We supply transport systems to factories and need a laser-guided driverless straddle stacker to move pallets between production and store.
It works alone in dry halls where people also walk.

1. Carry 1,000 kg with its centre 600 mm from the fork heels. Lift it by 2,000 mm, in no more than 25 s.
2. Take pallets 1,200 mm long and 800 or 1,000 mm wide from the narrow end. The entry is 100 mm high, and some pallets have 20 mm boards across it on the floor. Loads are up to 1,300 mm wide.
3. Pass doors 2.0 m wide and 2.6 m high. Roof beams over the stations are at 3.4 m.
4. Turn within a radius of 2.4 m.
5. Travel at 1 m/s, also up slopes of 2%, on floors uneven by 5 mm.
6. Run for 6 hours on a charge at an average of 900 W, from a 24 V supply. It must charge itself at our floor plates, which are 18 mm high.
7. One person must be able to change the battery with hand tools and a trolley.
8. Stop for people in its way, to ISO 3691-4.
9. Weigh no more than 1,600 kg empty.
10. We need 60 a year at a works cost of 45,000 euros each, with no more than 10,000 euros of tooling in all.
11. The maker is a plate and sheet metal shop. It can't machine a whole welded frame, only pieces up to about half a metre.

The designer's answer:

**What the brief comes down to**

The laden truck weighs about 2,400 kg. Rolling drag of 2% and a slope of 2% ask for 2,400 x 9.81 x 0.04 = 942 N at the floor. The load's centre lies 951 mm behind the cabinet's back, and I put the load wheels at 1,040 mm. The load so stays 89 mm inside their axle and can't tip the truck over it.

**Where the truck stands and turns**

The legs are 1,500 mm apart inside, which leaves 100 mm on each side of the widest load. They are box section, 140 x 70 x 8, with an 85 mm roller in the tip of each. The load puts 471 kg on each roller. Even if half of the empty truck stood there too, that makes 821 kg, against a rating of 900. The leg then sees 8.05 kN x 875 mm over a section modulus of 62,600 mm³, or 113 MPa in S355.

Two driven wheels without steering would need swivelling load wheels, which a 90 mm high leg can't hold, and a second traction motor and gearbox. One steered, driven wheel on the middle line does the job with fixed rollers. At 90° the truck turns about the middle of the load axle, and the bumper's corner sweeps 2,090 mm.

Two castors steady the front. Rigid ones would lift the drive wheel off in a dip, so each rides on a sprung arm. The spring gives 17.3 N/mm x 40 mm = 693 N, or 1.2 kN at the wheel. The wheel can rise 14 mm and drop 6. Shims come out as the drive tyre wears.

**A mast that passes the door**

A single-stage mast would need its upper carriage roller at 720 + 2,000 mm, above the 2.6 m door. Two stages stand 2,030 mm lowered and 3,030 raised, over the screw in the head.

The load hangs 0.791 m behind the chains, so its moment on the carriage is 9.81 kN x 0.791 m. Over rollers 450 mm apart that is 8.6 kN a roller, against a static rating of 70. Along their length the channels, 130 x 55 x 14, bend to less than 50 MPa, the carriage's own weight included.

The navigation laser stands on an arch, with its window above 2,200 mm. It looks over the lowered mast and still passes the door. A raised mast hides part of the view behind.

**From oil to forks**

One cylinder of 50 mm bore pushes the inner mast up by 1,000 mm, and two leaf chains double that. With carriage and forks estimated at 200 kg and the inner mast at 160, it needs 2 x 11.8 + 1.6 = 25.2 kN, or 128 bar. The relief valve opens at 160. The 6 L/min pump moves the piston at 51 mm/s, so 2 m takes about 20 s. A check valve holds the load, and a hose-burst valve sits in the cylinder's foot.

The chains' fixed ends pull up on a shelf that is screwed to the mast's upper tie. A ledge in front of the tie gives it a longer lever: 80/50, so the screws take 1.6 times the pull.

**Forks between floor boards and pallet deck**

The forks lie between 27 and 85 mm above the floor, which leaves little depth for strength. Each has two 20 mm ribs, doubled by heel plates. Just past the heel, 4,905 N x 581 mm over 80 x 52²/6 gives 79 MPa, before the top plate begins to help. Three times the load gives about 240 MPa, still under yield. The forks lock at 560, 630 and 700 mm overall.

**A drive unit that drops in**

The shop can't machine the welded frame, so no bearing seat of the drive lies in it. Slewing ring, gearbox, motors and brake hang on a plate of 480 x 455 mm, which fits the shop's mill. The unit is lowered into the deck and held by six M12 screws.

The traction motor gives 7.3 N m, and the bought 28:1 gearbox makes 190 N m of it after losses. The slope needs 942 N x 0.115 m = 108. At 2,400 rpm the 230 mm wheel runs at 1.03 m/s.

Turning the wheel on the spot under its full rating of 1,200 kg takes about 0.6 x 11.8 kN x 70 mm / 4 = 124 N m. The steering gearmotor gives 57 N m, and 18 teeth on 100 make that about 280 after losses.

**Nine leads that turn with the wheel**

The leads gather over the brake in a clip on the steering axis, so nothing below it flexes. They then arch loose to a second clip on the battery tray. The shortest free length is estimated at 510 mm, so 90° twists it by 176° a metre. The cables allow 180. That margin is thin, and at the stop posts, at 96°, the twist passes it with 188; they are met only after a fault, but the leads must survive that too. The stay's clip must so move until the free length is over 96/180 = 0.533 m, which isn't in the model yet. The loop must be watched on the first truck.

**Seeing and stopping**

A safety scanner guards the way ahead at 1 m/s. It is backed by a sprung bumper with 60 mm of travel, for a monitored creep at 0.25 m/s. Its two rods are pinned to it, one of them in a slot, so one end can give its whole stroke alone.

Forks first, the truck only creeps. Sensors in both fork tips and both legs look ahead there.

**Energy**

A 24 V, 300 Ah lead battery holds 7,200 Wh, and six hours at 900 W take 5,400. It lies on six rollers behind a side door, and 250 kg at 3% drag needs a pull of about 75 N. Two sprung contacts hang 14 mm above the floor, so an 18 mm plate presses them in by 4.

**Covers and frame at 60 a year**

An injection mould for a hood over a metre wide would break the tooling limit, and folded steel would need welded and ground corners. The hood is vacuum formed from 4 mm ABS over a plug, with 1.1° of draft on its sides. The frame is laser-cut S355 plate and sawn section. Its pin holes are reamed and most of its threads cut by hand after welding. Drives, hydraulics, sensors and controllers are bought; of the electronics, only the output board is our own.

**Assembly and service**

Weld and paint the frames, fit wheels, castors and bumper, and lower the drive unit in. The cylinder comes next, then the inner mast with its carriage, the rod's screw, the shelf and the chains. The battery tray follows with its power stage, then cabinet, arch, scanner and hood. The screws of the scanner's bracket lie below the scanner, within reach, and the hood lifts 25 mm over the scanner, so both come off without losing the scanner's fore-and-aft tilt.

**Check against the brief**

- Load and lift: met by calculation, 1,000 kg by 2,000 mm in about 20 s.
- Pallets: the entry is met with 85 mm against 100. The 800 mm width is met with the forks at 560: each then lies 100 to 280 mm from the middle, in a EUR pallet's opening of 72.5 to 300. The model shows them at 700, and only a hand can move them, so the buyer must say whether the blocks of the 1,000 mm pallets suit 560 too. The 20 mm boards clear by 7 mm on a new tyre, but by only about 1 near the tips, where the play in the forks' hooks and the mast's rollers lets them droop, and by about 2 at the heels once the tyre has worn by 10; to be tested. On a floor uneven by 5 mm that is too little, as a dip of 5 under the load wheels lowers the tips by 6. The controller so has the forks enter and leave raised by 7 mm, which leaves about 8 under the tips and 8 above the forks; this too is to be tested.
- Load width: met, 1,500 mm between the legs.
- Doors and beams: met, 1,780 mm wide, 2,280 high, 3,030 raised.
- Turning: met, 2,090 mm.
- Speed: met on a new tyre. Worn by 10 mm, it needs 2,550 rpm from a motor rated at 2,400, so motor and inverter are ordered to run up to 2,600. At 2,550 rpm 1.8 kW still gives 6.7 N m, and the slope then takes 942 N x 0.105 m / (28 x 0.93) = 3.8. A speed monitor set for the new tyre would read 1.1 m/s there and trip, so it is given the tyre's diameter anew with each shim that comes out and each new tyre; to be tested.
- Slope: met, 108 of 190 N m.
- Uneven floor: met on a new tyre, the castors drop 6 mm and rise 14. With a tyre worn by 10 mm the sprung charging contacts hang only about 7 mm above the floor. The crest of a slope takes 6 of that and an unevenness of 5 the rest, so the charging block must be made to rise as the tyre wears. The bumper then loses 10 of its 16 mm at a slope's foot and 7 in a dip, so its lower edge must come up; both to be tested.
- Running time: met by calculation on a new battery, 5,400 Wh of the 5,760 that a discharge of 80% gives. Aged to 80% of its capacity, it would be drained to 94%, so a larger one must be worked out. Charging at the plates is to be tested. With a tyre worn by 10 mm the bumper hangs only about 16 mm above the floor, so the controller always takes the truck to the plates forks first and away from them bumper first, with the forks raised by 7 mm.
- Battery change: to be tested. Two screws free the keeper.
- ISO 3691-4: missed for low obstacles. The scanner's window starts 335 mm up, so a person lying down meets only the bumper, which can't absorb 1 m/s. The scanner must come down until it scans less than 200 mm above the floor, low enough for the standard's lying test body, and the bumper has to be reshaped, and the rod that now lies under the scanner moved aside, to clear its body and its view. The model that follows has neither these changes nor the side scanners named below, and it can't be released before both are made. The bumper doesn't trip from the side. Forks first there is no bumper, and the four sensors see only four lines, so the manual has load stations and charging places marked as hazard zones. One more low scanner on each side must watch the flanks and the way forks first; how much a load hides from them, and what they cost, has to be worked out. The stop within the bumper's travel is to be tested.
- Mass: met, about 1,400 kg by estimate.
- Machining: met, the largest milled plate is 480 x 455 mm.
- Cost and tooling: not costed, so both limits stay open until bought units, shop hours, the hood's plug and the jigs are priced. The single drive wheel, bought units, plate frame and formed hood serve it.

design.py (build123d, millimetres) builds the pieces and their assembly, and ends with product, the parts list, where each made piece names the folder of its shop programs. Its other words: bodies: what moves as one, the first standing still; joins: how the copies of a body hold; joints: a tree, each at 0 in the pose drawn; stops: copies that meet at the end of a range; couples: gears, screws, belts and cables; rolls: how it runs on the floor; springs: their two ends; cables: drawn only; order: each copy with the way it comes from, and how far; show: about six seconds of the product at work; along: threaded on before the wire is fixed; carries: the load of its use; yearly: how many are made in a year; spec: the ratings, loads, sizes and flows of such a product; drives: what moves each axis; tools: tool points with their payload; tolerances: datums, sizes and fits that matter, by piece. Part 1 of 6:

FILE: design.py
"""Laser-guided driverless straddle stacker. The bumper end is -y, the forks point to +y, and y = 0 is the cabinet's back."""

import functools
import math

from build123d import *


SIDES = (-1, 1)
UP, DOWN, FRONT, REAR, LEFT, RIGHT = (0, 0, 1), (0, 0, -1), (0, -1, 0), (0, 1, 0), (-1, 0, 0), (1, 0, 0)
CUT = Mode.SUBTRACT

# Standard parts
PITCH = {3: 0.5, 4: 0.7, 5: 0.8, 6: 1, 8: 1.25, 10: 1.5, 12: 1.75, 16: 2}
CLEAR = {3: 3.4, 4: 4.5, 5: 5.5, 6: 6.6, 8: 9, 10: 11, 12: 13.5, 16: 17.5}
HEADS = {  # head diameter, head height, socket across flats
    "ISO4762": {3: (5.5, 3, 2.5), 4: (7, 4, 3), 5: (8.5, 5, 4), 6: (10, 6, 5), 8: (13, 8, 6), 10: (16, 10, 8), 12: (18, 12, 10)},
    "ISO7380": {3: (5.7, 1.65, 2), 4: (7.6, 2.2, 2.5), 6: (10.5, 3.3, 4), 8: (14, 4.4, 5), 10: (17.5, 5.5, 6)},
}
BEARINGS = {6204: (20, 28.6, 47, 14), 6205: (25, 33.6, 52, 15)}  # bore, inner ring, outside, width
CIRCLIPS = {25: (23.9, 1.2, 1.3), 40: (37.5, 1.75, 1.85), 52: (55, 2, 2.15)}  # DIN 471 and 472: groove, thickness, groove width
CIRCLIP_LUGS = {25: (4.4, 3, 2, 4.2), 40: (6, 4.4, 2.5, 5.6), 52: (6.7, 4.7, 2.5, 7.6)}  # lug, back, plier hole, gap
BUTTON_HOLE = 22.3  # IEC 60947-5-1, 22 mm operators
SENSOR_D, SENSOR_LONG, SAFE_LONG, EYE_LONG, SENSOR_NUT = 12, 45, 65, 35, 6  # M12 x 1 barrels
GLAND_D, GLAND_PITCH, GLAND_THREAD = 16, 1.5, 8  # EN 62444
GROMMET_HOLE, TRUNK_HOLE = 20, 40
RING_PRESS, PRESS, BUSH_PRESS = 0.02, 0.03, 0.04  # interference of ball bearings' turning outer rings, of mast rollers and of composite bushes
WASHER, FORK_WASHER = (8.4, 24, 2), (13, 24, 2.5)  # ISO 7093 M8, ISO 7089 M12
SPRING_PIN_D, SPRING_PIN_L, SPRING_PIN_WALL, SPRING_PIN_CHAMFER, SPRING_PIN_SLOT = 10, 60, 2, 2.2, 1.2  # ISO 8752

# Cross beams and straddle legs
LEG_X, LEG_W, LEG_H, LEG_WALL, LEG_TOP = 820, 140, 70, 8, 90
LEG_START, LEG_END, LEG_MITRE, LEG_TIP = -22, 985, 25, 1125
LEG_Z = LEG_TOP - LEG_H / 2
LOWER_W, LOWER_H, LOWER_WALL, LOWER_FRONT = 200, 60, 6, -45
LOWER_HALF, LOWER_Y, LOWER_Z = LEG_X - LEG_W / 2, LOWER_FRONT + LOWER_W / 2, LEG_TOP - LOWER_H / 2
UPPER_W, UPPER_H, UPPER_WALL, UPPER_FRONT, UPPER_HALF = 180, 70, 8, -15, 814
UPPER_Y, UPPER_REAR, BEAM_TOP = UPPER_FRONT + UPPER_W / 2, UPPER_FRONT + UPPER_W, LEG_TOP + UPPER_H
CAP_T, WIRE_HOLE, LEG_WIRE_X = 6, 20, 440
LEG_RIB_PLAY = 0.6
GUSSET_T, GUSSET_SIZE, GUSSET_TOP, LOWER_REAR = 12, 130, LEG_TOP - 4, LOWER_FRONT + LOWER_W
LOAD_D, LOAD_W, LOAD_Y = 85, 72, 1040
BAR_T, BAR_GAP, BAR_TONGUE, NOSE_T = 20, 84, 100, 15
PIN_D, PIN_LONG, PIN_NECK, PIN_GROOVE = 20, BAR_GAP + 2 * BAR_T, 17, 9
WHEEL_SPACER = (20.2, 28, 5.5)  # bore, outside, length
LEG_EYE, EYE_SET = (24, 80), 5  # the leg's sensor: beside the leg's middle, above the floor, and sunk behind the nose
WAY_W, WAY_DEEP, WAY_Z, WAY_END = 6, 7, 78, 1080  # its lead is potted in this groove beside the wheel
HAND_HOLE, HAND_HOLE_AT = 36, -30  # where that lead turns into the lower beam

# Chassis
SKIRT_HALF, SKIRT_FRONT, SKIRT_R, SKIRT_T, SKIRT_LOW, SKIRT_TOP = 505, -685, 160, 8, 40, 385
INSIDE, BODY_REAR = SKIRT_HALF - SKIRT_T, -45
WHEEL_ARCH = (-510, -330, 195, 60)  # from y, to y, height, radius
DECK_T, DECK_TOP = 15, 375
DECK_WELL = (185, -640, -238, 60)  # half width, from y, to y, radius
DECK_WIRES = [(-275, -359), (-275, -640), (275, -385)]
BULKHEAD_T, CHEEK_T, CHEEK_TOP, CHEEK_REAR, HEEL_REAR, HEEL_TOP = 8, 12, 925, 125, 280, 380
BULKHEAD_FRONT = UPPER_FRONT - BULKHEAD_T
BULKHEAD_WIRES = [(0, 215), (190, 215)]
VENT, VENTS = (120, 12), [(160 * k - 400, z) for k in range(6) for z in (865, 895)]  # the battery's gas leaves here and behind the hood, and air enters under the hood's rim
RAIL_D, RAIL_Y, RAIL_Z, RAIL_R = 20, 235, 790, 50
YOKE_T = 15
CASTOR_X, CASTOR_Y, CASTOR_D, CASTOR_W, CASTOR_H, CASTOR_TRAIL = 375, -440, 150, 50, 195, 40
CASTOR_PLATE, CASTOR_HOLES = (110, 140), [(x, y) for x in (-40, 40) for y in (-52.5, 52.5)]
SHIM_T, SHIMS = 3, 2  # one comes out from each castor for every 3 mm that the drive tyre wears
ARM_T, ARM_HALF, ARM_PIVOT_Y, ARM_SPRING_Y, ARM_HOLE = 15, 65, -200, -550, 26  # each castor rides on a sprung arm
ARM_LOW = CASTOR_H + SHIMS * SHIM_T
ARM_Z, ARM_HUB, ARM_HUB_LONG, HANGER_R = ARM_LOW + ARM_T / 2, 40, 80, 30
ARM_POST, ARM_NOSE, ARM_RISE, ARM_DROP = 38, 20, 26, 12  # the post guides the spring and stops the arm: the wheel, trailing, rises 14 and drops 6
ARM_SPRING_D, ARM_WIRE, ARM_COILS, ARM_FREE, ARM_FITTED = 56, 7, 12, 184, DECK_TOP - DECK_T - ARM_LOW - ARM_T  # about 1 kN on each castor and under 2 at its stop, which leaves the drive wheel over 6 kN
BEARER_X, BEARER_W, BEARER_H, BEARER_LONG = 470, 40, 35, 260

# Mast: two stages of channel
CHANNEL_W, CHANNEL_H, CHANNEL_WALL = 130, 55, 14
OUTER_X, OUTER_Y, OUTER_TOP = 400, 85, 1915
INNER_X, INNER_Y, INNER_LOW, MAST_TOP = 335, 93, 175, 2020
MAST_FRONT = OUTER_Y - CHANNEL_W / 2
STROKE = 1000  # the chains double it
TIE_T, LOWER_TIE, UPPER_TIE = 20, (1020, 1100), (1550, 1720)
INNER_TIE_T, INNER_TIE_H, INNER_TIES = 12, 100, (310, 620)
HEAD_HALF, HEAD_FRONT, HEAD_REAR, HEAD_T, HEAD_R, BAND_T, BAND_LOW = 414, -10, 163, 20, 28, 8, 1920
HEAD_LOW = MAST_TOP - HEAD_T
MAST_ROLLERS, CARRIAGE_ROLLERS = (260, 860), (270, 720)
ROLLER_D, ROLLER_W, SIDE_ROLLER_D, SIDE_ROLLER_W, SIDE_ROLLER_AT = 101.5, 28, 20, 16, 40.7
STUB_SPIGOT, STUB_IN, STUB_COLLAR, STUB_SHOULDER, STUB_D, STUB_LONG, STUB_BORE, STUB_DEEP = 8, 3, 55, 12, 40, 46, 30, 24  # the spigot only places the stub for welding
HOLDER_SHIM, HOLDER_PLAY, PEG_D, PEG_AT, PEG_LONG = (20, 28, 1), 0.04, 4, (7, 0), 12  # a DIN 988 shim, chosen at assembly, sets each side roller's play, and a peg clocks it
STUB_FLOOR = STUB_LONG - STUB_DEEP
HOLDER_LOW = STUB_FLOOR + HOLDER_SHIM[2]
STOP_W, STOP_H, STOP_T, OVERRUN = 60, 40, 25, 15  # the cylinder ends its stroke before the carriage meets its stop
STOP_HEIGHTS = (CARRIAGE_ROLLERS[0] - (ROLLER_D + STOP_H) / 2, CARRIAGE_ROLLERS[1] + STROKE + OVERRUN + (ROLLER_D + STOP_H) / 2)
RAM_Y, RAM_D, RAM_BORE, RAM_ROD, RAM_TOP, RAM_PORT, RAM_HOLES = 90, 63, 50, 35, 1770, 215, [(-50, 0), (50, 0)]
SEAT_T, SEAT_TOP = 20, BEAM_TOP + 20
REEL_X, REEL_Y, REEL_OUTLET, REEL_HOLES = 190, 110, 38, [(-42, -15), (42, -15)]  # draw-wire encoder
CHAIN_X, CHAIN_H, CHAIN_R, SHEAVE_Y, SHEAVE_Z = 130, 15, 60, 100, 1860
SHEAVE_D, SHEAVE_W, SHEAVE_TRACK, SHEAVE_LIP, LEAD_AT, LEAD_GROOVE, LEAD_D = 126, 48, 24, 46, 18, 6, 4
LUG_T, LUG_GAP, LUG_W = 15, 52, 70
GUARD_PLATE, GUARD_GAP = 10, 2  # keeps a slack chain on its sheave
AXLE_D, AXLE_HEAD, AXLE_HEAD_T, AXLE_GRIP, AXLE_END = 25, 32, 5, LUG_GAP + 2 * LUG_T + 1.5, 4
SHEAVE_SPACER = (25.2, 32, 10.5)
SHELF_HALF, SHELF_T, SHELF_DEEP, SHELF_SCREWS = 190, 20, 110, (-165, -95, -55, 55, 95, 165)
LEDGE_W = 40  # the shelf's front edge bears on it, so that its screws take 1.6 times the chains' pull
TOP_SWITCH = (-230, 1664)
LOW_SWITCH_X, LOW_SWITCH_HOLES = 372, (1850, 1885)
MAST_BOX, MAST_BOX_HOLES = (70, 46, 29), (1778, 1802)
SLING_HOLE = 40

# Carriage and forks
CARRIAGE_X, CARRIAGE_T, PLATE_Y, PLATE_T, PLATE_HALF, PLATE_LOW, PLATE_TOP = 270, 20, 250, 25, 450, 110, 517
CHAIN_PLATE = (139, 330, 20)  # front edge, underside, thickness
FORK_X, FORK_W, FORK_TOP, FORK_LOW, FORK_T, FORK_R = 260, 180, 85, 27, 6, 15
HEEL_Y, TAPER_Y, TIP_Y, TIP_W, TIP_R, NOSE_LOW = 345, 1400, 1560, 100, 21, 37
RIB_T, RIB_GAP, RIB_END, HOOK, HOOK_PLAY = 20, 90, 1465, 22, 1.2
HEEL_R, HEEL_CLEAR, HEEL_PLATE_END, HEEL_PLATE_TOP = 25, 6, 660, 280  # ribs and heel plates bear 3 times the rated load (ISO 2330), with no weld in the radius
FORK_PLACES = (190, 225, FORK_X)  # 560 over the forks for a EUR pallet (EN 13698-1), 630 and 700 for wider ones
NOSE_Y, FORK_EYE_Z, FORK_EYE_SET = TIP_Y - 8, 58, 1  # the tip plate stands over the sensor
PALLET_EYE, PALLET_WIRE = (0, 124), (0, 205)  # sees the pallet's deck at the heels

# Drive and steering unit
DRIVE_Y, WHEEL_D, WHEEL_W, STEER_RANGE = -480, 230, 70, 90
AXLE_Z = WHEEL_D / 2
MOUNT_T, MOUNT_HALF, MOUNT_FRONT, MOUNT_REAR, MOUNT_BORE, REGISTER = 20, 240, -190, 265, 232, 2
MOUNT_TOP, MOUNT_HOLES = DECK_TOP + MOUNT_T, [(x, y) for x in (-210, 210) for y in (-140, 80, 220)]
MODULE, RING_TEETH, PINION_TEETH, BACKLASH = 3, 100, 18, 0.2
MESH = MODULE * (RING_TEETH + PINION_TEETH) / 2
RING_TOP, RING_LOW, RING_FACE, RING_D, RACE_D, RING_BORE = DECK_TOP + REGISTER, 325, 30, 290, 246, 200
ADAPTER_LOW, ADAPTER_T, ADAPTER_D, INNER_RING_D, PILOT_D = 300, 20, 264, 244, 110
ADAPTER_TOP = ADAPTER_LOW + ADAPTER_T
RING_SEAT = ADAPTER_TOP - REGISTER
SERVO_ANGLE, ENCODER_ANGLE = 90, 90 + 12 * 360 / RING_TEETH
SERVO_PILOT, SERVO_D, SERVO_SQUARE, SERVO_SHAFT, KEY_W, KEY_TO = 80, 80, 90, 20, 6, 12.8  # DIN 6885 keyway
ENCODER_PILOT, ENCODER_SHAFT, ENCODER_FLAT = 36, 10, 4
PINION_LOW, PINION_HUB, PINION_FACE, PINION_TOP = 306, 38, 27, 350
IDLER_LOW, IDLER_HUB, IDLER_FACE, IDLER_TOP = 326, 30, 12, 350  # the encoder's pinion
SPUR_RATIO, BEVEL_RATIO, LAY_X, HUB_X, HUB_PILOT = 3.5, 8, 72, 10, 60
MOTOR_D, MOTOR_TOP, MOTOR_FLANGE, MOTOR_SHAFT = 150, 570, 14, 20
BRAKE_D, BRAKE_H, COUNTER_H = 128, 57, 30
COUNTER_D, COUNTER_EARS = 58, (42, 8, 4)  # half length, half width, corner radius
LEVER_Z, LEVER_T, LEVER_W, LEVER_REACH, LEVER_HOLES = 415, 10, 24, 185, [(-18, -88), (18, -88)]
POST_D, POST_H, POST_STUD, POST_RADIUS, POST_ANGLE = 25, 36, 18, 170, 104  # the lever meets them at 96 degrees
SWITCH_ANGLE = 95  # the lever's edge trips them at 91 degrees
ANGLE_T, ANGLE_W, ANGLE_FOOT, ANGLE_H, ANGLE_EYE, ANGLE_SET, ANGLE_HOLES = 3, 50, 36, 40, 25, 15, [(24, -16), (24, 16)]  # switch bracket

# Service loop of the steered unit's leads
LOOM_D, GATHER_LOW, GATHER_TOP, LOOP_LOW = 28, 630, 680, 716  # over the brake the leads close to one loom, which is clipped on the steering axis
LOOP = [((70, -582, 844), (1, -1, 0)), ((180, -638, 800), (7, 0, -4)), ((260, -608, 750), (10, 8, -5))]  # the loom's middle and heading between its two clips
BRANCH_R, PHASE_RUN = 36, 20  # behind the second clip the thin leads turn up together, and the phases pass under them
CLIP_BORE, CLIP_LINER, CLIP_T, CLIP_W, CLIP_WIDE, CLIP_REACH, CLIP_HOLE = 27, 2, 1, 20, 24, 30, 8.4  # the rubber liner squeezes the loom
CLIP_RISE = CLIP_BORE / 2 + CLIP_LINER + CLIP_T
CRANK_T, CRANK_FOOT, CRANK_KNEE, CRANK_LEAN, CRANK_EDGE, CRANK_TURN, CRANK_PLAY = 3, 132, 70, 45, 12, -20, 0.3  # loop bracket; its tongue is turned clear of the brake's screws
STAY_X, STAY_Y, STAY_TOP, STAY_W, STAY_T, STAY_PAD, STAY_TURN = 305, -500, 710, 16, 10, 28, -30  # loop stay, between amplifier and inverter

# Battery, power pack and power stage
TRAY_T, TRAY_HALF, TRAY_FRONT, TRAY_REAR, TRAY_TOP, TRAY_LIP = 6, 490, -344, -68, 800, 50
TRAY_LOW, TRAY_Y = DECK_TOP + BEARER_H, (TRAY_FRONT + TRAY_REAR) / 2
TRAY_HOLES, KEEPER_HOLES = (-35, 35), (-90, 90)  # the changing trolley docks in the outer keeper's holes
BED_D, BED_AXLE, BED_LONG, BED_X, BED_Z = 25, 12, 250, range(-400, 401, 160), TRAY_LOW + TRAY_T + 15  # roller bed
BATTERY, BATTERY_LOW, PULL_EYE = (900, 252, 360), BED_Z + BED_D / 2, 120  # it rolls out through the battery door's window
PLUG_W, PLUG_T, PLUG_AT, PLUG_H, PLUG_POLES = 100, 36, 260, 60, (-20, 20)  # on the battery's end, behind that door
KEEPER_W, KEEPER_H, KEEPER_T, KEEPER_LONG = 40, 60, 5, 230
PACK_AT, PACK_HOLES = (-345, -495), [(x, y) for x in (-65, 65) for y in (-98, 98)]
TANK_HOLES, PUMP_HOLES = [(x, y) for x in (-66, 66) for y in (-38, 38)], [(-46, 46), (46, -46)]
CHARGE_X, CHARGE_HOLES = 250, (-60, 60)
CONTACT_X, CONTACT_LOW, CONTACT_TRAVEL = 24, 14, 16  # a ramped floor plate 18 high passes 9 under the forks and presses them in by 4, more as the tyres wear
WALL_UNITS = {  # on the tray's front wall: middle x and z, width, height, depth, screw
    "Traction inverter": (395, 690, 150, 180, 70, 6),
    "Steering amplifier": (235, 705, 110, 150, 45, 6),
    "Power terminals": (115, 762, 110, 60, 35, 6),
    "Charge relay": (110, 612, 80, 90, 40, 6),
    "Main fuse": (235, 580, 110, 50, 35, 6),
    "Main contactor": (395, 525, 100, 90, 70, 6),
    "Branch fuses": (235, 500, 130, 70, 35, 6),
    "Pump contactor": (-190, 735, 80, 90, 60, 6),
    "Junction box": (-185, 560, 110, 150, 40, 6),
}

# Hood
HOOD_HALF, HOOD_LOW, HOOD_WALL, HOOD_TOP, HOOD_DRAFT, HOOD_GAP = 526, 280, 4, 930, 1.1, 2
FLANK_TOP, SHOULDER_R = 835, 55


def flank(z):
    """The hood's half width: its sides are flat, and lean in by the draft."""
    return HOOD_HALF - (z - HOOD_LOW) * math.tan(math.radians(HOOD_DRAFT))


SHOULDER_ROWS = [(FLANK_TOP + SHOULDER_R * math.sin(math.radians(lean)), flank(FLANK_TOP) - SHOULDER_R * (1 - math.cos(math.radians(lean))), front, radius, lean)
                 for lean, front, radius in ((0, -670, 215), (20, -662, 209), (40, -647, 199), (60, -626, 186))]
HOOD_ROWS = [  # height, half width, front, corner radius, lean of the skin from upright
    [(HOOD_LOW, HOOD_HALF, -707, 160, 0), (480, flank(480), -700, 168, 0), (660, flank(660), -690, 186, 0), SHOULDER_ROWS[0]],
    SHOULDER_ROWS,
    [SHOULDER_ROWS[-1], (900, 453, -587, 158, 67), (911, 417, -550, 132, 76), (917, 380, -515, 108, 84), (919, 345, -482, 88, 88)],
]
CROWN_ROWS = [[(850, 258, -652, 116, 38), (876, 230, -628, 92, 42), (904, 198, -601, 64, 49), (922, 169, -573, 45, 65), (HOOD_TOP, 136, -540, 26, 88)]]
HOOD_SCREWS = [(y, 330) for y in (-470, -120)]
BOSS_D, BOSS_LONG = 20, 15.8
PALM_Y = -512
PANEL_T = 2
DOOR_AT, DOOR_SIZE, DOOR_MAGNETS = (-205, 611), (316, 446), [(-147, z) for z in (-180, 180)]
DOOR_WINDOW_AT, DOOR_WINDOW = (-185, DOOR_AT[1]), (314, 414)  # it runs out through the hood's rear edge
DOOR_HINGES, DOOR_GAP, DOOR_OPEN = (-160, 160), 2, 184.5  # the door hangs on the chassis, opens by hand and swings round to the guard rail
MAGNET_D, MAGNET_H, MAGNET_STUD = 10, 4.5, 8
REST_T, REST_GAP = 20, 1  # under the hood's shoulder, above that window
HATCH_AT, HATCH_W, HATCH_WINDOW, HATCH_HOLES = (-228, 840), 224, (176, 70), [(-101, -20), (101, -20)]
HATCH_LOW, HATCH_KNEE, HATCH_FOLD, HATCH_LIP = -44, 14.5, 35, 38  # it folds over the shoulder
WINDOW_R = 12
NOTCH_W, NOTCH_TOP, HOOD_LIFT = 178, 400, 25  # behind the scanner's bracket: lifted, the hood passes over the scanner, which stays aligned

# Bumper and safety scanner
BUMPER_HALF, BUMPER_FRONT, BUMPER_END, BUMPER_R, BUMPER_T, BUMPER_LOW, BUMPER_H = 606, -1005, -756, 200, 4, 30, 180
BUMPER_Z, BUMPER_TRAVEL, ROD_X = BUMPER_LOW + BUMPER_H / 2, 60, 315
STIFFENER_W, STIFFENER_WALL, STIFFENER_HALF = 50, 3, 390
GUIDE_D, GUIDE_OUT, GUIDE_IN, GUIDE_NECK, BUSH_D, BUSH_LONG, BUSH_FLANGE = 44, 115, 27.5, 35, 23, 20, 1.5
ROD_D, ROD_FAT, COLLAR_D, COLLAR_T = 20, 28, 40, 8
ROD_EYE, ROD_HOLE, ROD_SLOT, PIVOT_HOLE, PIVOT_SLIDE = STIFFENER_W / 2 + 12, 30, 40, 10.5, 4  # the rods are pinned in slots, so that one end can give its whole stroke alone
SPRING_SEAT = (30, 42, 2)  # DIN 988
BUMPER_BOLTS = [(s * 355, 130) for s in SIDES]
BEAM_SLEEVE = (CLEAR[10], 18, STIFFENER_W - 2 * STIFFENER_WALL - 0.2)  # keeps those screws from crushing the beam
ROD_START = BUMPER_FRONT + BUMPER_T + STIFFENER_W
SPRING_D, SPRING_WIRE, SPRING_COILS, SPRING_FREE, SPRING_FITTED = 37, 3, 14, 193, SKIRT_FRONT - GUIDE_OUT - ROD_START - SPRING_SEAT[2]  # both: 130 N at rest, 310 N pushed home
ROD_STEP, ROD_LONG = SPRING_SEAT[2] + SPRING_FITTED - BUSH_FLANGE - BUMPER_TRAVEL, SKIRT_FRONT + GUIDE_IN + BUSH_FLANGE - ROD_START
SCANNER_X, SCANNER_Y, SCANNER_W, SCANNER_BACK, SCANNER_LOW, SCANNER_WINDOW, SCANNER_TOP = -295, -806, 155, 82, 205, 335, 420
PAD_T, PAD_HALF, PAD_LOW, PAD_TOP, PAD_Z, PAD_HOLES = 25, 48, 148, 270, 235, [(-32, 186), (32, 186)]  # its screws lie under the scanner
CRADLE_T, CRADLE_DEEP, CRADLE_LOW, CRADLE_TOP, CRADLE_HOLES = 5, 66, 195, 405, (250, 370)

# Control cabinet
CABINET_HALF, CABINET_FRONT, CABINET_LOW, CABINET_TOP, CABINET_T, ROOF_T, FLOOR_T = 427, -390, 990, 1645, 2, 6, 4
WALL_FRONT, LEAF_DEEP, LEAF_GAP = -368, 20, 4
WALL_LOW, WALL_TOP, CABINET_Z = CABINET_LOW + FLOOR_T, CABINET_TOP - ROOF_T, (CABINET_LOW + CABINET_TOP) / 2
LEAF_W, LEAF_H = CABINET_HALF - LEAF_GAP / 2, CABINET_TOP - CABINET_LOW - LEAF_GAP
HINGE_Y, HINGE_HEIGHTS, DOOR_SWING = WALL_FRONT - 1, (1100, 1535), 215
MULLION_W, MULLION_DEEP, MULLION_HOLES, LIP_W, LIP_LONG = 50, 20, [(-10, -358), (10, -358)], 24, 600
HANDLE_X, HANDLE_Z, HANDLE_HOLES = 72, 1335, (-150, 45)
CABINET_BOLTS = [(x, z) for x in (-300, 300) for z in (1060, 1590)]
BACKPLATE, BACKPLATE_T, BACKPLATE_BOSSES = (720, 590), 4, [(x, z) for x in (-340, 340) for z in (1110, 1560)]
BACKPLATE_Y = -CABINET_T - BOSS_LONG - BACKPLATE_T
FLOOR_WIRES, FAN_AT, FAN_HOLES = [(x, -34) for x in (-92, 170, 228, 278)], (230, -200), [(x, y) for x in (-52.5, 52.5) for y in (-52.5, 52.5)]
ROOF_WIRE = (-150, -60)  # the mast's leads
GLANDS_AT = [(-385, -200), (110, -340), (235, -340), (360, -340)]  # spare entries in the floor, blanked
SOCKETS_AT = [(-115, 1215), (-275, 1140)]  # among the buttons, for the service computer and the hand pendant
DISPLAY_AT, DISPLAY_CUT, DISPLAY_HOLES = (-195, 1465), (200, 170), [(y, z) for y in (-110, 110) for z in (-80, 80)]
STOP_AT, KEY_AT, BUTTONS_AT = (-175, 1092), (-115, 1290), [(-275, 1290), (-195, 1290), (-275, 1215), (-195, 1215)]
COMPUTER = (-190, 1450, 230, 170, 60, 4)  # middle x and z, width, height, depth, screw
RAIL_AT, RAIL_LONG, RAIL_HOLES = (0, 1240), 640, (-305, 0, 305)  # EN 60715 rail, 35 x 7.5
RAIL_UNITS = {  # x, width, height, depth
    "Terminal row": (-180, 200, 60, 50),
    "Circuit breakers": (-44, 54, 84, 70),
    "Input module": (6, 40, 100, 75),
    "Converter": (60, 60, 124, 110),
    "Safety controller": (170, 90, 96, 120),
    "Speed monitor": (228, 22, 96, 120),
    "Precharge breaker": (252, 18, 84, 70),
    "Key relay": (282, 36, 84, 70),
}
BOARD_AT, BOARD_SIZE, BOARD_T, BOARD_HOLES, STANDOFF_H = (130, 1470), (150, 100), 1.6, [(x, y) for x in (-70, 70) for y in (-45, 45)], 10
BOARD_SUPPLY_X, BOARD_SAFETY_X, BOARD_BUS_X, BOARD_COILS, BOARD_LAMPS = -55, -14, 75, (12, 27, 42, 57), (-48, -16, 16, 48)  # its plugs

# Sensor arch and what stands on the roof
ARCH_X, ARCH_Y, ARCH_W, ARCH_WALL, SHOULDER_Z, CROWN_Z, ARCH_SLOPE = 315, -297, 50, 3, 1885, 2125, 50
SLOPE_LONG = (CROWN_Z - SHOULDER_Z) / math.sin(math.radians(ARCH_SLOPE))
CROWN_HALF = ARCH_X - SLOPE_LONG * math.cos(math.radians(ARCH_SLOPE))
SHOULDER_MITRE, CROWN_MITRE = (90 - ARCH_SLOPE) / 2, ARCH_SLOPE / 2
FOOT_T, FOOT_SIZE, FOOT_BORE, FOOT_HOLES = 6, (84, 116), 36, [(x, y) for x in (-28, 28) for y in (-44, 44)]
LASER_D, LASER_TOP, LASER_SEAT, LASER_HOLES = 135, 2280, CROWN_Z + ARCH_W / 2 + FOOT_T, [(x, y) for x in (-39, 39) for y in (-39, 39)]
LEVEL_HOLES = [(x, y) for x in (-18, 18) for y in (-54, 54)]  # set screws that level the laser
LAMP_HOLES, LAMP_FLANGE, BOX_HOLES = (-72, 72), 5, (-48, 48)
COLUMN_AT, RADIO_AT, RADIO_HOLES = (397, -335), (40, -150), [(-110, 0), (110, 0)]
BUZZER_AT = (377, -200)


def polar(radius, *angles):
    return [(radius * math.cos(math.radians(a)), radius * math.sin(math.radians(a))) for a in angles]


def moved(spots, x, y):
    return [(x + u, y + v) for u, v in spots]


RING_HOLES, GEARBOX_HOLES, MOTOR_HOLES = polar(135, *(22.5 + 45 * k for k in range(8))), polar(111, 60, 120, 180, 240, 300), polar(88, 45, 135, 225, 315)
BRAKE_HOLES, COUNTER_HOLES, WHEEL_HOLES = polar(56, 90, 210, 330), polar(36, 0, 180), polar(45, *range(0, 360, 72))
SERVO_AT, ENCODER_AT, DRIVE_WIRE = *polar(MESH, SERVO_ANGLE, ENCODER_ANGLE), *polar(88, 160)
SERVO_HOLES, ENCODER_EARS = polar(50, 45, 135, 225, 315), 40
ENCODER_SCREWS = moved(polar(ENCODER_EARS, ENCODER_ANGLE - 90, ENCODER_ANGLE + 90), *ENCODER_AT)
POSTS_AT = polar(POST_RADIUS, POST_ANGLE - 90, -POST_ANGLE - 90)
SWITCH_X = LEVER_REACH + 2  # the steering switches' faces


# Features that many pieces share

def at(point, axis=UP, across=None):
    """A place whose z points along axis."""
    return Plane(point, x_dir=across or (REAR if abs(axis[0]) > 0.99 else RIGHT), z_dir=axis).location


def side_on(x):
    """For a plate that is drawn in y and z, and grows toward +x."""
    return at((x, 0, 0), RIGHT)


def face_on(y):
    """For a plate that is drawn in x and z, and grows toward -y."""
    return at((0, y, 0), FRONT)


def block(x0, x1, y0, y1, z0, z1, radius=0, mode=Mode.ADD):
    with BuildSketch(Plane.XY.offset(z0)) as plan:
        with Locations(((x0 + x1) / 2, (y0 + y1) / 2)):
            RectangleRounded(abs(x1 - x0), abs(y1 - y0), radius) if radius else Rectangle(abs(x1 - x0), abs(y1 - y0))
    extrude(plan.sketch, z1 - z0, mode=mode)


def rounds(d, z0, z1, spots=((0, 0),), mode=Mode.ADD):
    """Upright cylinders."""
    with Locations(*[(x, y, (z0 + z1) / 2) for x, y in spots]):
        Cylinder(d / 2, abs(z1 - z0), mode=mode)


def stub(d, length, *places, mode=Mode.ADD):
    """Cylinders that rise from each place along its axis."""
    with Locations(*places):
        Cylinder(d / 2, length, align=(Align.CENTER, Align.CENTER, Align.MIN), mode=mode)


def drilled(d, depth, *places):
    """Holes that sink from each place against its axis."""
    with Locations(*places):
        Cylinder(d / 2, depth, align=(Align.CENTER, Align.CENTER, Align.MAX), mode=CUT)


def blind(d, depth, *places):
    """Holes that end in the drill's point."""
    drilled(d, depth, *places)
    with Locations(*[place * Pos(0, 0, -depth) for place in places]):
        Cone(0, d / 2, 0.3 * d, align=(Align.CENTER, Align.CENTER, Align.MAX), mode=CUT)


def tapped(d, depth, *places):
    """Blind threads, with the tap drill three pitches deeper."""
    drilled(d, depth, *places)
    blind(d - PITCH[d], depth + 3 * PITCH[d], *places)


def turned(*corners, mode=Mode.ADD):
    """A body of revolution about z from its corners (diameter, z)."""
    with BuildSketch(Plane.XZ) as half:
        with BuildLine():
            Polyline(*[(d / 2, z) for d, z in corners], close=True)
        make_face()
    revolve(half.sketch, Axis.Z, mode=mode)


def outline(*corners):
    """A flat shape from its corners (x, y) or (x, y, radius)."""
    area = sum(a[0] * b[1] - b[0] * a[1] for a, b in zip(corners, corners[1:] + corners[:1]))
    with BuildSketch() as shape:
        Polygon(*[c[:2] for c in corners[::1 if area > 0 else -1]], align=None)
        for x, y, *radius in corners:
            if radius:
                fillet(shape.vertices().sort_by_distance((x, y, 0))[0], radius[0])
    return shape.sketch


def folded(path, thickness, radius):
    """The section of a bent strip. Its outside follows path, which turns left; radius is the outside one."""
    points = [Vector(*p) for p in path]
    lefts = [Vector(0, 0, 1).cross(b - a).normalized() for a, b in zip(points, points[1:])]
    inner = [p + (a + b) * (thickness / (1 + a.dot(b))) for p, a, b in zip(points, lefts[:1] + lefts, lefts + lefts[-1:])]
    bent = lambda row, r: [(p.X, p.Y, r)[:3 if 0 < k < len(row) - 1 else 2] for k, p in enumerate(row)]
    return outline(*bent(points, radius), *bent(inner, radius - thickness)[::-1])


def box_tube(width, height, wall, start, end, mitres=(0, 0)):
    """Hollow section along z. A mitre moves its end by tan(mitre) times x."""
    with BuildSketch(Plane.XY.offset(start - width)) as section:
        RectangleRounded(width, height, 2 * wall)
        RectangleRounded(width - 2 * wall, height - 2 * wall, wall, mode=CUT)
    extrude(section.sketch, end - start + 2 * width)
    for z, mitre, keep in zip((start, end), mitres, (Keep.TOP, Keep.BOTTOM)):
        split(bisect_by=Plane((0, 0, z), z_dir=(-math.tan(math.radians(mitre)), 0, 1)), keep=keep)


def channel(width, height, wall, start, end):
    """Channel along z: its back lies on y = 0 and its flanges point to +y."""
    block(-width / 2, width / 2, 0, height, start, end)
    block(wall - width / 2, width / 2 - wall, wall, height, start, end, mode=CUT)


def teeth(count, z):
    """Involute spur teeth of 20 degrees, with one tooth on +x."""
    pitch, pressure = MODULE * count / 2, math.radians(20)
    base, root, tip = pitch * math.cos(pressure), pitch - 1.25 * MODULE, pitch + MODULE
    involute = lambda angle: math.tan(angle) - angle
    half = lambda r: math.degrees((math.pi * MODULE / 2 - BACKLASH) / (2 * pitch) + involute(pressure) - involute(math.acos(min(base / r, 1))))
    start = max(base, root)
    radii = [start + (tip - start) * f for f in (0, 0.15, 0.4, 0.7, 1)]
    with BuildSketch(Plane.XY.offset(z)) as wheel:
        with BuildLine():
            for k in range(count):
                middle, following = 360 * k / count, 360 * (k + 1) / count
                for way in SIDES:
                    Spline(*[polar(r, middle + way * half(r))[0] for r in radii])
                    if base > root:
                        Line(*polar(root, middle + way * half(base)), *polar(base, middle + way * half(base)))
                ThreePointArc(*polar(tip, middle - half(tip), middle, middle + half(tip)))
                ThreePointArc(*polar(root, middle + half(start), (middle + following) / 2, following - half(start)))
        make_face()
    return wheel.sketch


def hexagon(across, z0, z1, mode=Mode.ADD):
    with BuildSketch(Plane.XY.offset(z0)) as flats:
        RegularPolygon(across / 2, 6, major_radius=False)
    extrude(flats.sketch, z1 - z0, mode=mode)


def slots(length, width, spots, plane, depth):
    with BuildSketch(plane) as cuts:
        with Locations(*spots):
            SlotOverall(length, width)
    extrude(cuts.sketch, depth, both=True, mode=CUT)


def spacer(bore, outside, length):
    with BuildPart() as ring:
        turned((bore, 0), (outside, 0), (outside, length), (bore, length))
    return ring.part


# Chassis weldment

def make_lower_beam():
    with BuildPart() as beam:
        box_tube(LOWER_W, LOWER_H, LOWER_WALL, -LOWER_HALF, LOWER_HALF)
        drilled(GROMMET_HOLE, LOWER_WALL, *[at((-LOWER_W / 2, 0, s * LEG_WIRE_X), LEFT) for s in SIDES])  # the legs' wires
        drilled(6, LOWER_WALL, *[at((-LOWER_W / 2, 0, CHARGE_X + x), LEFT) for x in CHARGE_HOLES])  # charging contacts
    return beam.part


def make_upper_beam():
    with BuildPart() as beam:
        box_tube(UPPER_W, UPPER_H, UPPER_WALL, -UPPER_HALF, UPPER_HALF)
    return beam.part


def make_beam_cap():
    with BuildPart() as cap:
        with BuildSketch():
            RectangleRounded(UPPER_W - UPPER_WALL, UPPER_H - UPPER_WALL, 1.5 * UPPER_WALL)
            Circle(3.5, mode=CUT)  # vent
        extrude(amount=CAP_T)
    return cap.part


def make_straddle_leg():
    with BuildPart() as leg:
        box_tube(LEG_W, LEG_H, LEG_WALL, LEG_START, LEG_END, (LEG_MITRE, 0))
        drilled(WIRE_HOLE, LEG_WALL, at((-LEG_W / 2, 0, LOWER_Y), LEFT))  # into the lower beam
        drilled(HAND_HOLE, LEG_H, at((HAND_HOLE_AT, LEG_H / 2, LOWER_Y), REAR))  # the upper beam covers it on top
    return leg.part


def make_leg_cap():
    with BuildPart() as cap:
        with BuildSketch():
            RectangleRounded(LEG_W + 4, LEG_H - LEG_WALL, 1.5 * LEG_WALL)
        extrude(amount=CAP_T)
    return cap.part


def make_leg_rib():  # keeps the leg square where the cross beams end
    with BuildPart() as rib:
        with BuildSketch():
            RectangleRounded(LEG_W - 2 * LEG_WALL - LEG_RIB_PLAY, LEG_H - 2 * LEG_WALL - LEG_RIB_PLAY, LEG_WALL + 1)
            Circle(WIRE_HOLE / 2, mode=CUT)
        extrude(amount=GUSSET_T)
    return rib.part


def make_leg_gusset():
    with BuildPart() as gusset:
        extrude(outline((10, 0), (GUSSET_SIZE, 0), (GUSSET_SIZE, 8), (8, GUSSET_SIZE), (0, GUSSET_SIZE), (0, 10)), GUSSET_T)
    return gusset.part


def make_wheel_bar():
    low, tongue = LEG_TOP - LEG_H, LEG_H / 2 - 2 * LEG_WALL
    with BuildPart() as bar:
        extrude(outline((LEG_END - BAR_TONGUE, LEG_Z - tongue, 8), (LEG_END, LEG_Z - tongue), (LEG_END, low), (LEG_TIP - 45, low, 30), (LEG_TIP, low + 22, 10),
                        (LEG_TIP, LEG_TOP + 14, 8), (LEG_TIP - 22, LEG_TOP + 14, 10), (LEG_TIP - 42, LEG_TOP, 20), (LEG_END, LEG_TOP),
                        (LEG_END, LEG_Z + tongue), (LEG_END - BAR_TONGUE, LEG_Z + tongue, 8)), BAR_T)
        drilled(8, LOAD_D / 2 - low, at((LOAD_Y, low, BAR_T / 2), FRONT))  # set screw
        drilled(PIN_D, BAR_T, at((LOAD_Y, LOAD_D / 2, BAR_T)))
    return bar.part


def make_grooved_bar():
    with BuildPart() as bar:
        add(make_wheel_bar())
        slots(2 * (WAY_END - LEG_END) + WAY_W, WAY_W, [(LEG_END, WAY_Z)], Plane.XY, WAY_DEEP)
    return bar.part


def make_leg_nose():
    with BuildPart() as nose:
        block(-BAR_GAP / 2, BAR_GAP / 2, LEG_TOP - 45, LEG_TOP + 4, 0, NOSE_T)
        rounds(SENSOR_D, 0, NOSE_T, [LEG_EYE], CUT)
    return nose.part


def make_wheel_pin():
    d, end, groove = PIN_D - 0.02, PIN_LONG / 2, (BAR_GAP + BAR_T) / 2
    with BuildPart() as pin:
        turned((0, -end), (d - 2, -end), (d, 1 - end), (d, end - 1), (d - 2, end), (0, end))
        for z in (-groove, groove):  # the set screws' tips
            turned((PIN_NECK, z - PIN_GROOVE / 2), (PIN_D, z - PIN_GROOVE / 2), (PIN_D, z + PIN_GROOVE / 2), (PIN_NECK, z + PIN_GROOVE / 2), mode=CUT)
    return pin.part


def make_wheel_spacer():
    return spacer(*WHEEL_SPACER)


def bumper_switch_place(s):
    return at((s * (ROD_X - COLLAR_D / 2 - 2 - ANGLE_SET), SKIRT_FRONT + SKIRT_T, BUMPER_Z), REAR, (-s, 0, 0))


def make_skirt():
    y0, y1, high, radius = WHEEL_ARCH
    with BuildPart() as skirt:
        section = folded([(-SKIRT_HALF, BODY_REAR), (-SKIRT_HALF, SKIRT_FRONT), (SKIRT_HALF, SKIRT_FRONT), (SKIRT_HALF, BODY_REAR)], SKIRT_T, SKIRT_R)
        extrude(Pos(0, 0, SKIRT_LOW) * section, SKIRT_TOP - SKIRT_LOW)
        extrude(Plane.YZ * outline((y0, 0), (y1, 0), (y1, high, radius), (y0, high, radius)), SKIRT_HALF, both=True, mode=CUT)
        drilled(GUIDE_NECK + 0.4, SKIRT_T, *[at((s * ROD_X, SKIRT_FRONT, BUMPER_Z), FRONT) for s in SIDES])
        drilled(WIRE_HOLE, SKIRT_T, at((SCANNER_X, SKIRT_FRONT, PAD_Z), FRONT))
        drilled(5, SKIRT_T, *[bumper_switch_place(s) * Pos(*spot) for s in SIDES for spot in ANGLE_HOLES])
    return skirt.part


def make_deck():
    front, radius, (half, y0, y1, corner) = SKIRT_FRONT + SKIRT_T, SKIRT_R - SKIRT_T, DECK_WELL
    with BuildPart() as deck:
        extrude(outline((-INSIDE, front, radius), (INSIDE, front, radius), (INSIDE, BULKHEAD_FRONT), (-INSIDE, BULKHEAD_FRONT)), DECK_T)
        block(-half, half, y0, y1, 0, DECK_T, corner, CUT)
        rounds(TRUNK_HOLE, 0, DECK_T, DECK_WIRES, CUT)
        rounds(12, 0, DECK_T, moved(MOUNT_HOLES, 0, DRIVE_Y), CUT)
        rounds(10, 0, DECK_T, moved(PACK_HOLES, *PACK_AT), CUT)
    return deck.part


def make_bulkhead():
    with BuildPart() as wall:
        block(-INSIDE, INSIDE, LEG_TOP, CHEEK_TOP, 0, BULKHEAD_T)
        rounds(TRUNK_HOLE, 0, BULKHEAD_T, BULKHEAD_WIRES, CUT)
        slots(*VENT, VENTS, Plane.XY, BULKHEAD_T)
    return wall.part


def make_cheek():
    with BuildPart() as cheek:
        extrude(outline((BODY_REAR, LEG_TOP), (UPPER_FRONT, LEG_TOP), (UPPER_FRONT, BEAM_TOP), (UPPER_REAR, BEAM_TOP), (UPPER_REAR, LEG_TOP + 10), (HEEL_REAR, LEG_TOP + 10, 20),
                        (HEEL_REAR, HEEL_TOP, 15), (CHEEK_REAR, HEEL_TOP, 15), (CHEEK_REAR, CHEEK_TOP, 8), (BODY_REAR, CHEEK_TOP, 8)), CHEEK_T)
    return cheek.part


def make_guard_rail():
    with BuildPart() as rail:
        with BuildLine() as path:
            FilletPolyline((0, RAIL_Y, HEEL_TOP), (0, RAIL_Y, RAIL_Z), (0, CHEEK_REAR, RAIL_Z), radius=RAIL_R)
        with BuildSketch(Plane((0, RAIL_Y, HEEL_TOP))):
            Circle(RAIL_D / 2)
        sweep(path=path.wire())
    return rail.part


def make_mast_yoke():
    with BuildPart() as yoke:
        block(-INSIDE, INSIDE, UPPER_FRONT, CHEEK_REAR, 0, YOKE_T)
        block(-OUTER_X, OUTER_X, MAST_FRONT, CHEEK_REAR, 0, YOKE_T, mode=CUT)
    return yoke.part


def make_castor_bracket():
    high = DECK_TOP - DECK_T - ARM_Z
    with BuildPart() as bracket:
        extrude(outline((-HANGER_R, -HANGER_R, 20), (HANGER_R, -HANGER_R, 20), (2 * HANGER_R, high), (-2 * HANGER_R, high)), BAR_T)
        drilled(8, HANGER_R, at((0, -HANGER_R, BAR_T / 2), FRONT))  # set screw
        drilled(PIN_D, BAR_T, at((0, 0, BAR_T)))
    return bracket.part


def make_castor_arm():
    front, waist, root, neck = ARM_SPRING_Y - 40, CASTOR_Y + 80, ARM_PIVOT_Y - ARM_HUB / 2, ARM_HUB_LONG / 2 - 6
    with BuildPart() as arm:
        extrude(outline((-ARM_HALF, front, 25), (ARM_HALF, front, 25), (ARM_HALF, waist, 40), (neck, root - 40, 40), (neck, root), (-neck, root), (-neck, root - 40, 40), (-ARM_HALF, waist, 40)), ARM_T)
        rounds(10, 0, ARM_T, moved(CASTOR_HOLES, 0, CASTOR_Y), CUT)
        rounds(ARM_HOLE, 0, ARM_T, [(0, ARM_SPRING_Y)], CUT)
    return arm.part


def make_castor_hub():
    with BuildPart() as hub:
        Box(ARM_HUB, ARM_HUB, ARM_HUB_LONG)
        Cylinder(BUSH_D / 2, ARM_HUB_LONG, mode=CUT)
    return hub.part


def make_castor_shim():
    with BuildPart() as shim:
        with BuildSketch():
            RectangleRounded(*CASTOR_PLATE, 10)
            with Locations(*CASTOR_HOLES):
                Circle(CLEAR[10] / 2, mode=CUT)
        extrude(amount=SHIM_T)
    return shim.part


ARM_NOSE_LONG, ARM_POST_LONG = ARM_DROP + ARM_T + ARM_RISE, ARM_DROP + ARM_T + ARM_FITTED


def make_castor_post():
    top = ARM_POST_LONG
    with BuildPart() as post:
        turned((0, 0), (ARM_NOSE - 2, 0), (ARM_NOSE, 1), (ARM_NOSE, ARM_NOSE_LONG), (ARM_POST, ARM_NOSE_LONG), (ARM_POST, top - 5), (ARM_POST - 10, top), (0, top))  # bevelled, so that its weld clears the spring
        tapped(10, 22, at((0, 0, 0), DOWN))
    return post.part


def make_castor_spring():
    return spacer(ARM_SPRING_D - 2 * ARM_WIRE, ARM_SPRING_D, ARM_FITTED)


def make_tray_bearer():
    with BuildPart() as bearer:
        block(-BEARER_W / 2, BEARER_W / 2, -BEARER_LONG / 2, BEARER_LONG / 2, 0, BEARER_H)
        rounds(10, 0, BEARER_H, [(0, y) for y in TRAY_HOLES + KEEPER_HOLES], CUT)
    return bearer.part


def make_weld_boss():
    return spacer(8, BOSS_D, BOSS_LONG)


def make_scanner_pad():
    with BuildPart() as pad:
        block(-PAD_HALF, PAD_HALF, PAD_LOW, PAD_TOP, 0, PAD_T, 8)
        rounds(WIRE_HOLE, 0, PAD_T, [(0, PAD_Z)], CUT)
        rounds(8, 0, PAD_T, PAD_HOLES, CUT)
    return pad.part


def make_bumper_guide():
    with BuildPart() as guide:
        turned((BUSH_D, -GUIDE_IN), (GUIDE_NECK - 2, -GUIDE_IN), (GUIDE_NECK, 1 - GUIDE_IN), (GUIDE_NECK, 0), (GUIDE_D, 0), (GUIDE_D, GUIDE_OUT - 1), (GUIDE_D - 2, GUIDE_OUT), (BUSH_D, GUIDE_OUT))
    return guide.part


def make_cylinder_seat():
    with BuildPart() as seat:
        block(-85, REEL_X + 60, 50, 135, 0, SEAT_T, 8)
        rounds(12, 0, SEAT_T, moved(RAM_HOLES, 0, RAM_Y), CUT)
        rounds(6, 0, SEAT_T, moved(REEL_HOLES, REEL_X, REEL_Y), CUT)
    return seat.part


# Mast

def make_outer_channel():
    with BuildPart() as upright:
        channel(CHANNEL_W, CHANNEL_H, CHANNEL_WALL, BEAM_TOP, OUTER_TOP)
        tapped(5, 8, *[at((s * CHANNEL_W / 2, OUTER_X - LOW_SWITCH_X, z), (s, 0, 0)) for s in SIDES for z in LOW_SWITCH_HOLES + MAST_BOX_HOLES])  # either hand takes the switch and its box
    return upright.part


def make_lower_tie():
    with BuildPart() as tie:
        block(-OUTER_X + 8, OUTER_X - 8, *LOWER_TIE, 0, TIE_T, 6)
        rounds(10, 0, TIE_T, [spot for spot in CABINET_BOLTS if spot[1] < CABINET_Z], CUT)
    return tie.part

def make_upper_tie():
    with BuildPart() as tie:
        block(-OUTER_X + 8, OUTER_X - 8, *UPPER_TIE, 0, TIE_T, 6)
        rounds(10, 0, TIE_T, [spot for spot in CABINET_BOLTS if spot[1] > CABINET_Z], CUT)
        rounds(SENSOR_D, 0, TIE_T, [TOP_SWITCH], CUT)
        tapped(10, 23, *[at((x, UPPER_TIE[1], TIE_T / 2), REAR) for x in SHELF_SCREWS])
    return tie.part


def make_shelf_ledge():  # ground flush with the tie's top edge
    with BuildPart() as ledge:
        block(-SHELF_HALF, SHELF_HALF, -LEDGE_W, 0, 0, SHELF_T)
    return ledge.part


def make_anchor_shelf():
    with BuildPart() as shelf:
        block(-SHELF_HALF, SHELF_HALF, -LEDGE_W, SHELF_DEEP, 0, SHELF_T, 10)
        block(-RAM_D / 2 - 0.5, RAM_D / 2 + 0.5, RAM_Y, SHELF_DEEP, 0, SHELF_T, mode=CUT)  # steadies the cylinder
        rounds(RAM_D + 1, 0, SHELF_T, [(0, RAM_Y)], CUT)
        rounds(CLEAR[10], 0, SHELF_T, [(x, TIE_T / 2) for x in SHELF_SCREWS], CUT)
        rounds(CLEAR[16], 0, SHELF_T, [(s * CHAIN_X, SHEAVE_Y - CHAIN_R) for s in SIDES], CUT)
    return shelf.part


def inner_channel(s):
    with BuildPart() as upright:
        channel(CHANNEL_W, CHANNEL_H, CHANNEL_WALL, INNER_LOW, HEAD_LOW)
        blind(STUB_SPIGOT, STUB_IN + 1, *[at((s * (OUTER_Y - INNER_Y), 0, z), FRONT) for z in MAST_ROLLERS])  # the carriage's side rollers run on the web's other face
        drilled(12, CHANNEL_WALL, *[at((0, 0, z), FRONT) for z in STOP_HEIGHTS])  # the stop blocks are screwed on from inside the mast
    return upright.part


def make_left_inner_channel():
    return inner_channel(-1)


def make_right_inner_channel():
    return inner_channel(1)


def make_inner_tie():
    half = INNER_X - CHANNEL_H
    with BuildPart() as tie:
        block(-half, half, -INNER_TIE_H / 2, INNER_TIE_H / 2, 0, INNER_TIE_T)
    return tie.part


def make_head_plate():
    with BuildPart() as head:
        extrude(outline((-HEAD_HALF, HEAD_FRONT, HEAD_R), (HEAD_HALF, HEAD_FRONT, HEAD_R), (HEAD_HALF, HEAD_REAR), (-HEAD_HALF, HEAD_REAR)), HEAD_T)
        rounds(CLEAR[10], 0, HEAD_T, [(0, RAM_Y)], CUT)
    return head.part


def make_head_band():
    with BuildPart() as band:
        extrude(folded([(-HEAD_HALF, HEAD_REAR), (-HEAD_HALF, HEAD_FRONT), (HEAD_HALF, HEAD_FRONT), (HEAD_HALF, HEAD_REAR)], BAND_T, HEAD_R), HEAD_LOW - BAND_LOW)
        drilled(SLING_HOLE, BAND_T, *[at((s * HEAD_HALF, OUTER_Y, (HEAD_LOW - BAND_LOW) / 2), (s, 0, 0)) for s in SIDES])
    return band.part


def make_sheave_lug():
    high = HEAD_LOW - SHEAVE_Z
    with BuildPart() as lug:
        extrude(outline((-LUG_W / 2, -LUG_W / 2, 30), (LUG_W / 2, -LUG_W / 2, 30), (LUG_W / 2 + 15, high), (-LUG_W / 2 - 15, high)), LUG_T)
        rounds(AXLE_D, 0, LUG_T, mode=CUT)
        drilled(8, LUG_W / 2, at((0, -LUG_W / 2, LUG_T / 2), FRONT))  # set screw
    return lug.part


def make_chain_keeper():
    low = SHEAVE_D / 2 + GUARD_GAP
    with BuildPart() as keeper:
        block(-LUG_GAP / 2, LUG_GAP / 2, low, HEAD_LOW - SHEAVE_Z, 0, GUARD_PLATE)
        block(-SHEAVE_TRACK / 2, SHEAVE_TRACK / 2, 0, CHAIN_R + CHAIN_H / 2 + GUARD_GAP, 0, GUARD_PLATE, 2, CUT)
    return keeper.part


def make_roller_stub():
    spigot, (groove, _, slot), seat = STUB_SPIGOT - 0.2, CIRCLIPS[STUB_D], STUB_SHOULDER + ROLLER_W
    with BuildPart() as axle:
        turned((0, -STUB_IN), (spigot - 2, -STUB_IN), (spigot, 1 - STUB_IN), (spigot, 0), (STUB_COLLAR, 0), (STUB_COLLAR, STUB_SHOULDER), (STUB_D + PRESS, STUB_SHOULDER),
               (STUB_D + PRESS, STUB_LONG - 1), (STUB_D - 2, STUB_LONG), (0, STUB_LONG))
        turned((groove, seat), (STUB_COLLAR, seat), (STUB_COLLAR, seat + slot), (groove, seat + slot), mode=CUT)
        drilled(STUB_BORE, STUB_DEEP, at((0, 0, STUB_LONG)))  # takes the side roller
        rounds(PEG_D + 0.2, 0, STUB_LONG, [PEG_AT], CUT)  # the welding jig clocks the stub by this hole
    return axle.part


def make_stop_block():
    with BuildPart() as stop:
        block(-STOP_W / 2, STOP_W / 2, -STOP_H / 2, STOP_H / 2, 0, STOP_T)
        rounds(CLEAR[12], 0, STOP_T, mode=CUT)
    return stop.part


def make_sheave():
    half, tread, (_, _, seat, width) = SHEAVE_W / 2, 2 * CHAIN_R - CHAIN_H, BEARINGS[6205]
    groove, _, slot = CIRCLIPS[seat]
    with BuildPart() as sheave:
        turned((SHEAVE_LIP, -half), (SHEAVE_D, -half), (SHEAVE_D, -SHEAVE_TRACK / 2), (tread, -SHEAVE_TRACK / 2), (tread, SHEAVE_TRACK / 2), (SHEAVE_D, SHEAVE_TRACK / 2),
               (SHEAVE_D, half), (seat + 1, half), (seat - RING_PRESS, half - 0.5), (seat - RING_PRESS, -width), (SHEAVE_LIP, -width))
        rounds(groove, width, width + slot, mode=CUT)
        for s in SIDES:  # the fork sensors' leads run here
            floor, z0, z1 = 2 * CHAIN_R - LEAD_D, s * LEAD_AT - LEAD_GROOVE / 2, s * LEAD_AT + LEAD_GROOVE / 2
            turned((floor, z0), (SHEAVE_D, z0), (SHEAVE_D, z1), (floor, z1), mode=CUT)
    return sheave.part


def make_sheave_pin():
    d, (groove, _, slot), end = AXLE_D - 0.02, CIRCLIPS[AXLE_D], AXLE_GRIP + AXLE_END
    with BuildPart() as pin:
        turned((0, -AXLE_HEAD_T), (AXLE_HEAD, -AXLE_HEAD_T), (AXLE_HEAD, 0), (d, 0), (d, end - 1), (d - 2, end), (0, end))
        turned((groove, AXLE_GRIP), (AXLE_D, AXLE_GRIP), (AXLE_D, AXLE_GRIP + slot), (groove, AXLE_GRIP + slot), mode=CUT)
    return pin.part


def make_sheave_spacer():
    return spacer(*SHEAVE_SPACER)


# Carriage and forks

def make_carriage_cheek():
    front, low, top = INNER_Y - 43, CARRIAGE_ROLLERS[0] - 60, CARRIAGE_ROLLERS[1] + 60
    with BuildPart() as cheek:
        extrude(outline((front, low, 20), (UPPER_REAR + 15, low, 15), (UPPER_REAR + 15, PLATE_LOW + 30, 10), (PLATE_Y, PLATE_LOW + 30), (PLATE_Y, PLATE_TOP - 40),
                        (PLATE_Y - 35, PLATE_TOP - 25, 15), (INNER_Y + 50, top, 20), (front, top, 20)), CARRIAGE_T)
        rounds(STUB_SPIGOT, 0, CARRIAGE_T, [(INNER_Y, z) for z in CARRIAGE_ROLLERS], CUT)
    return cheek.part
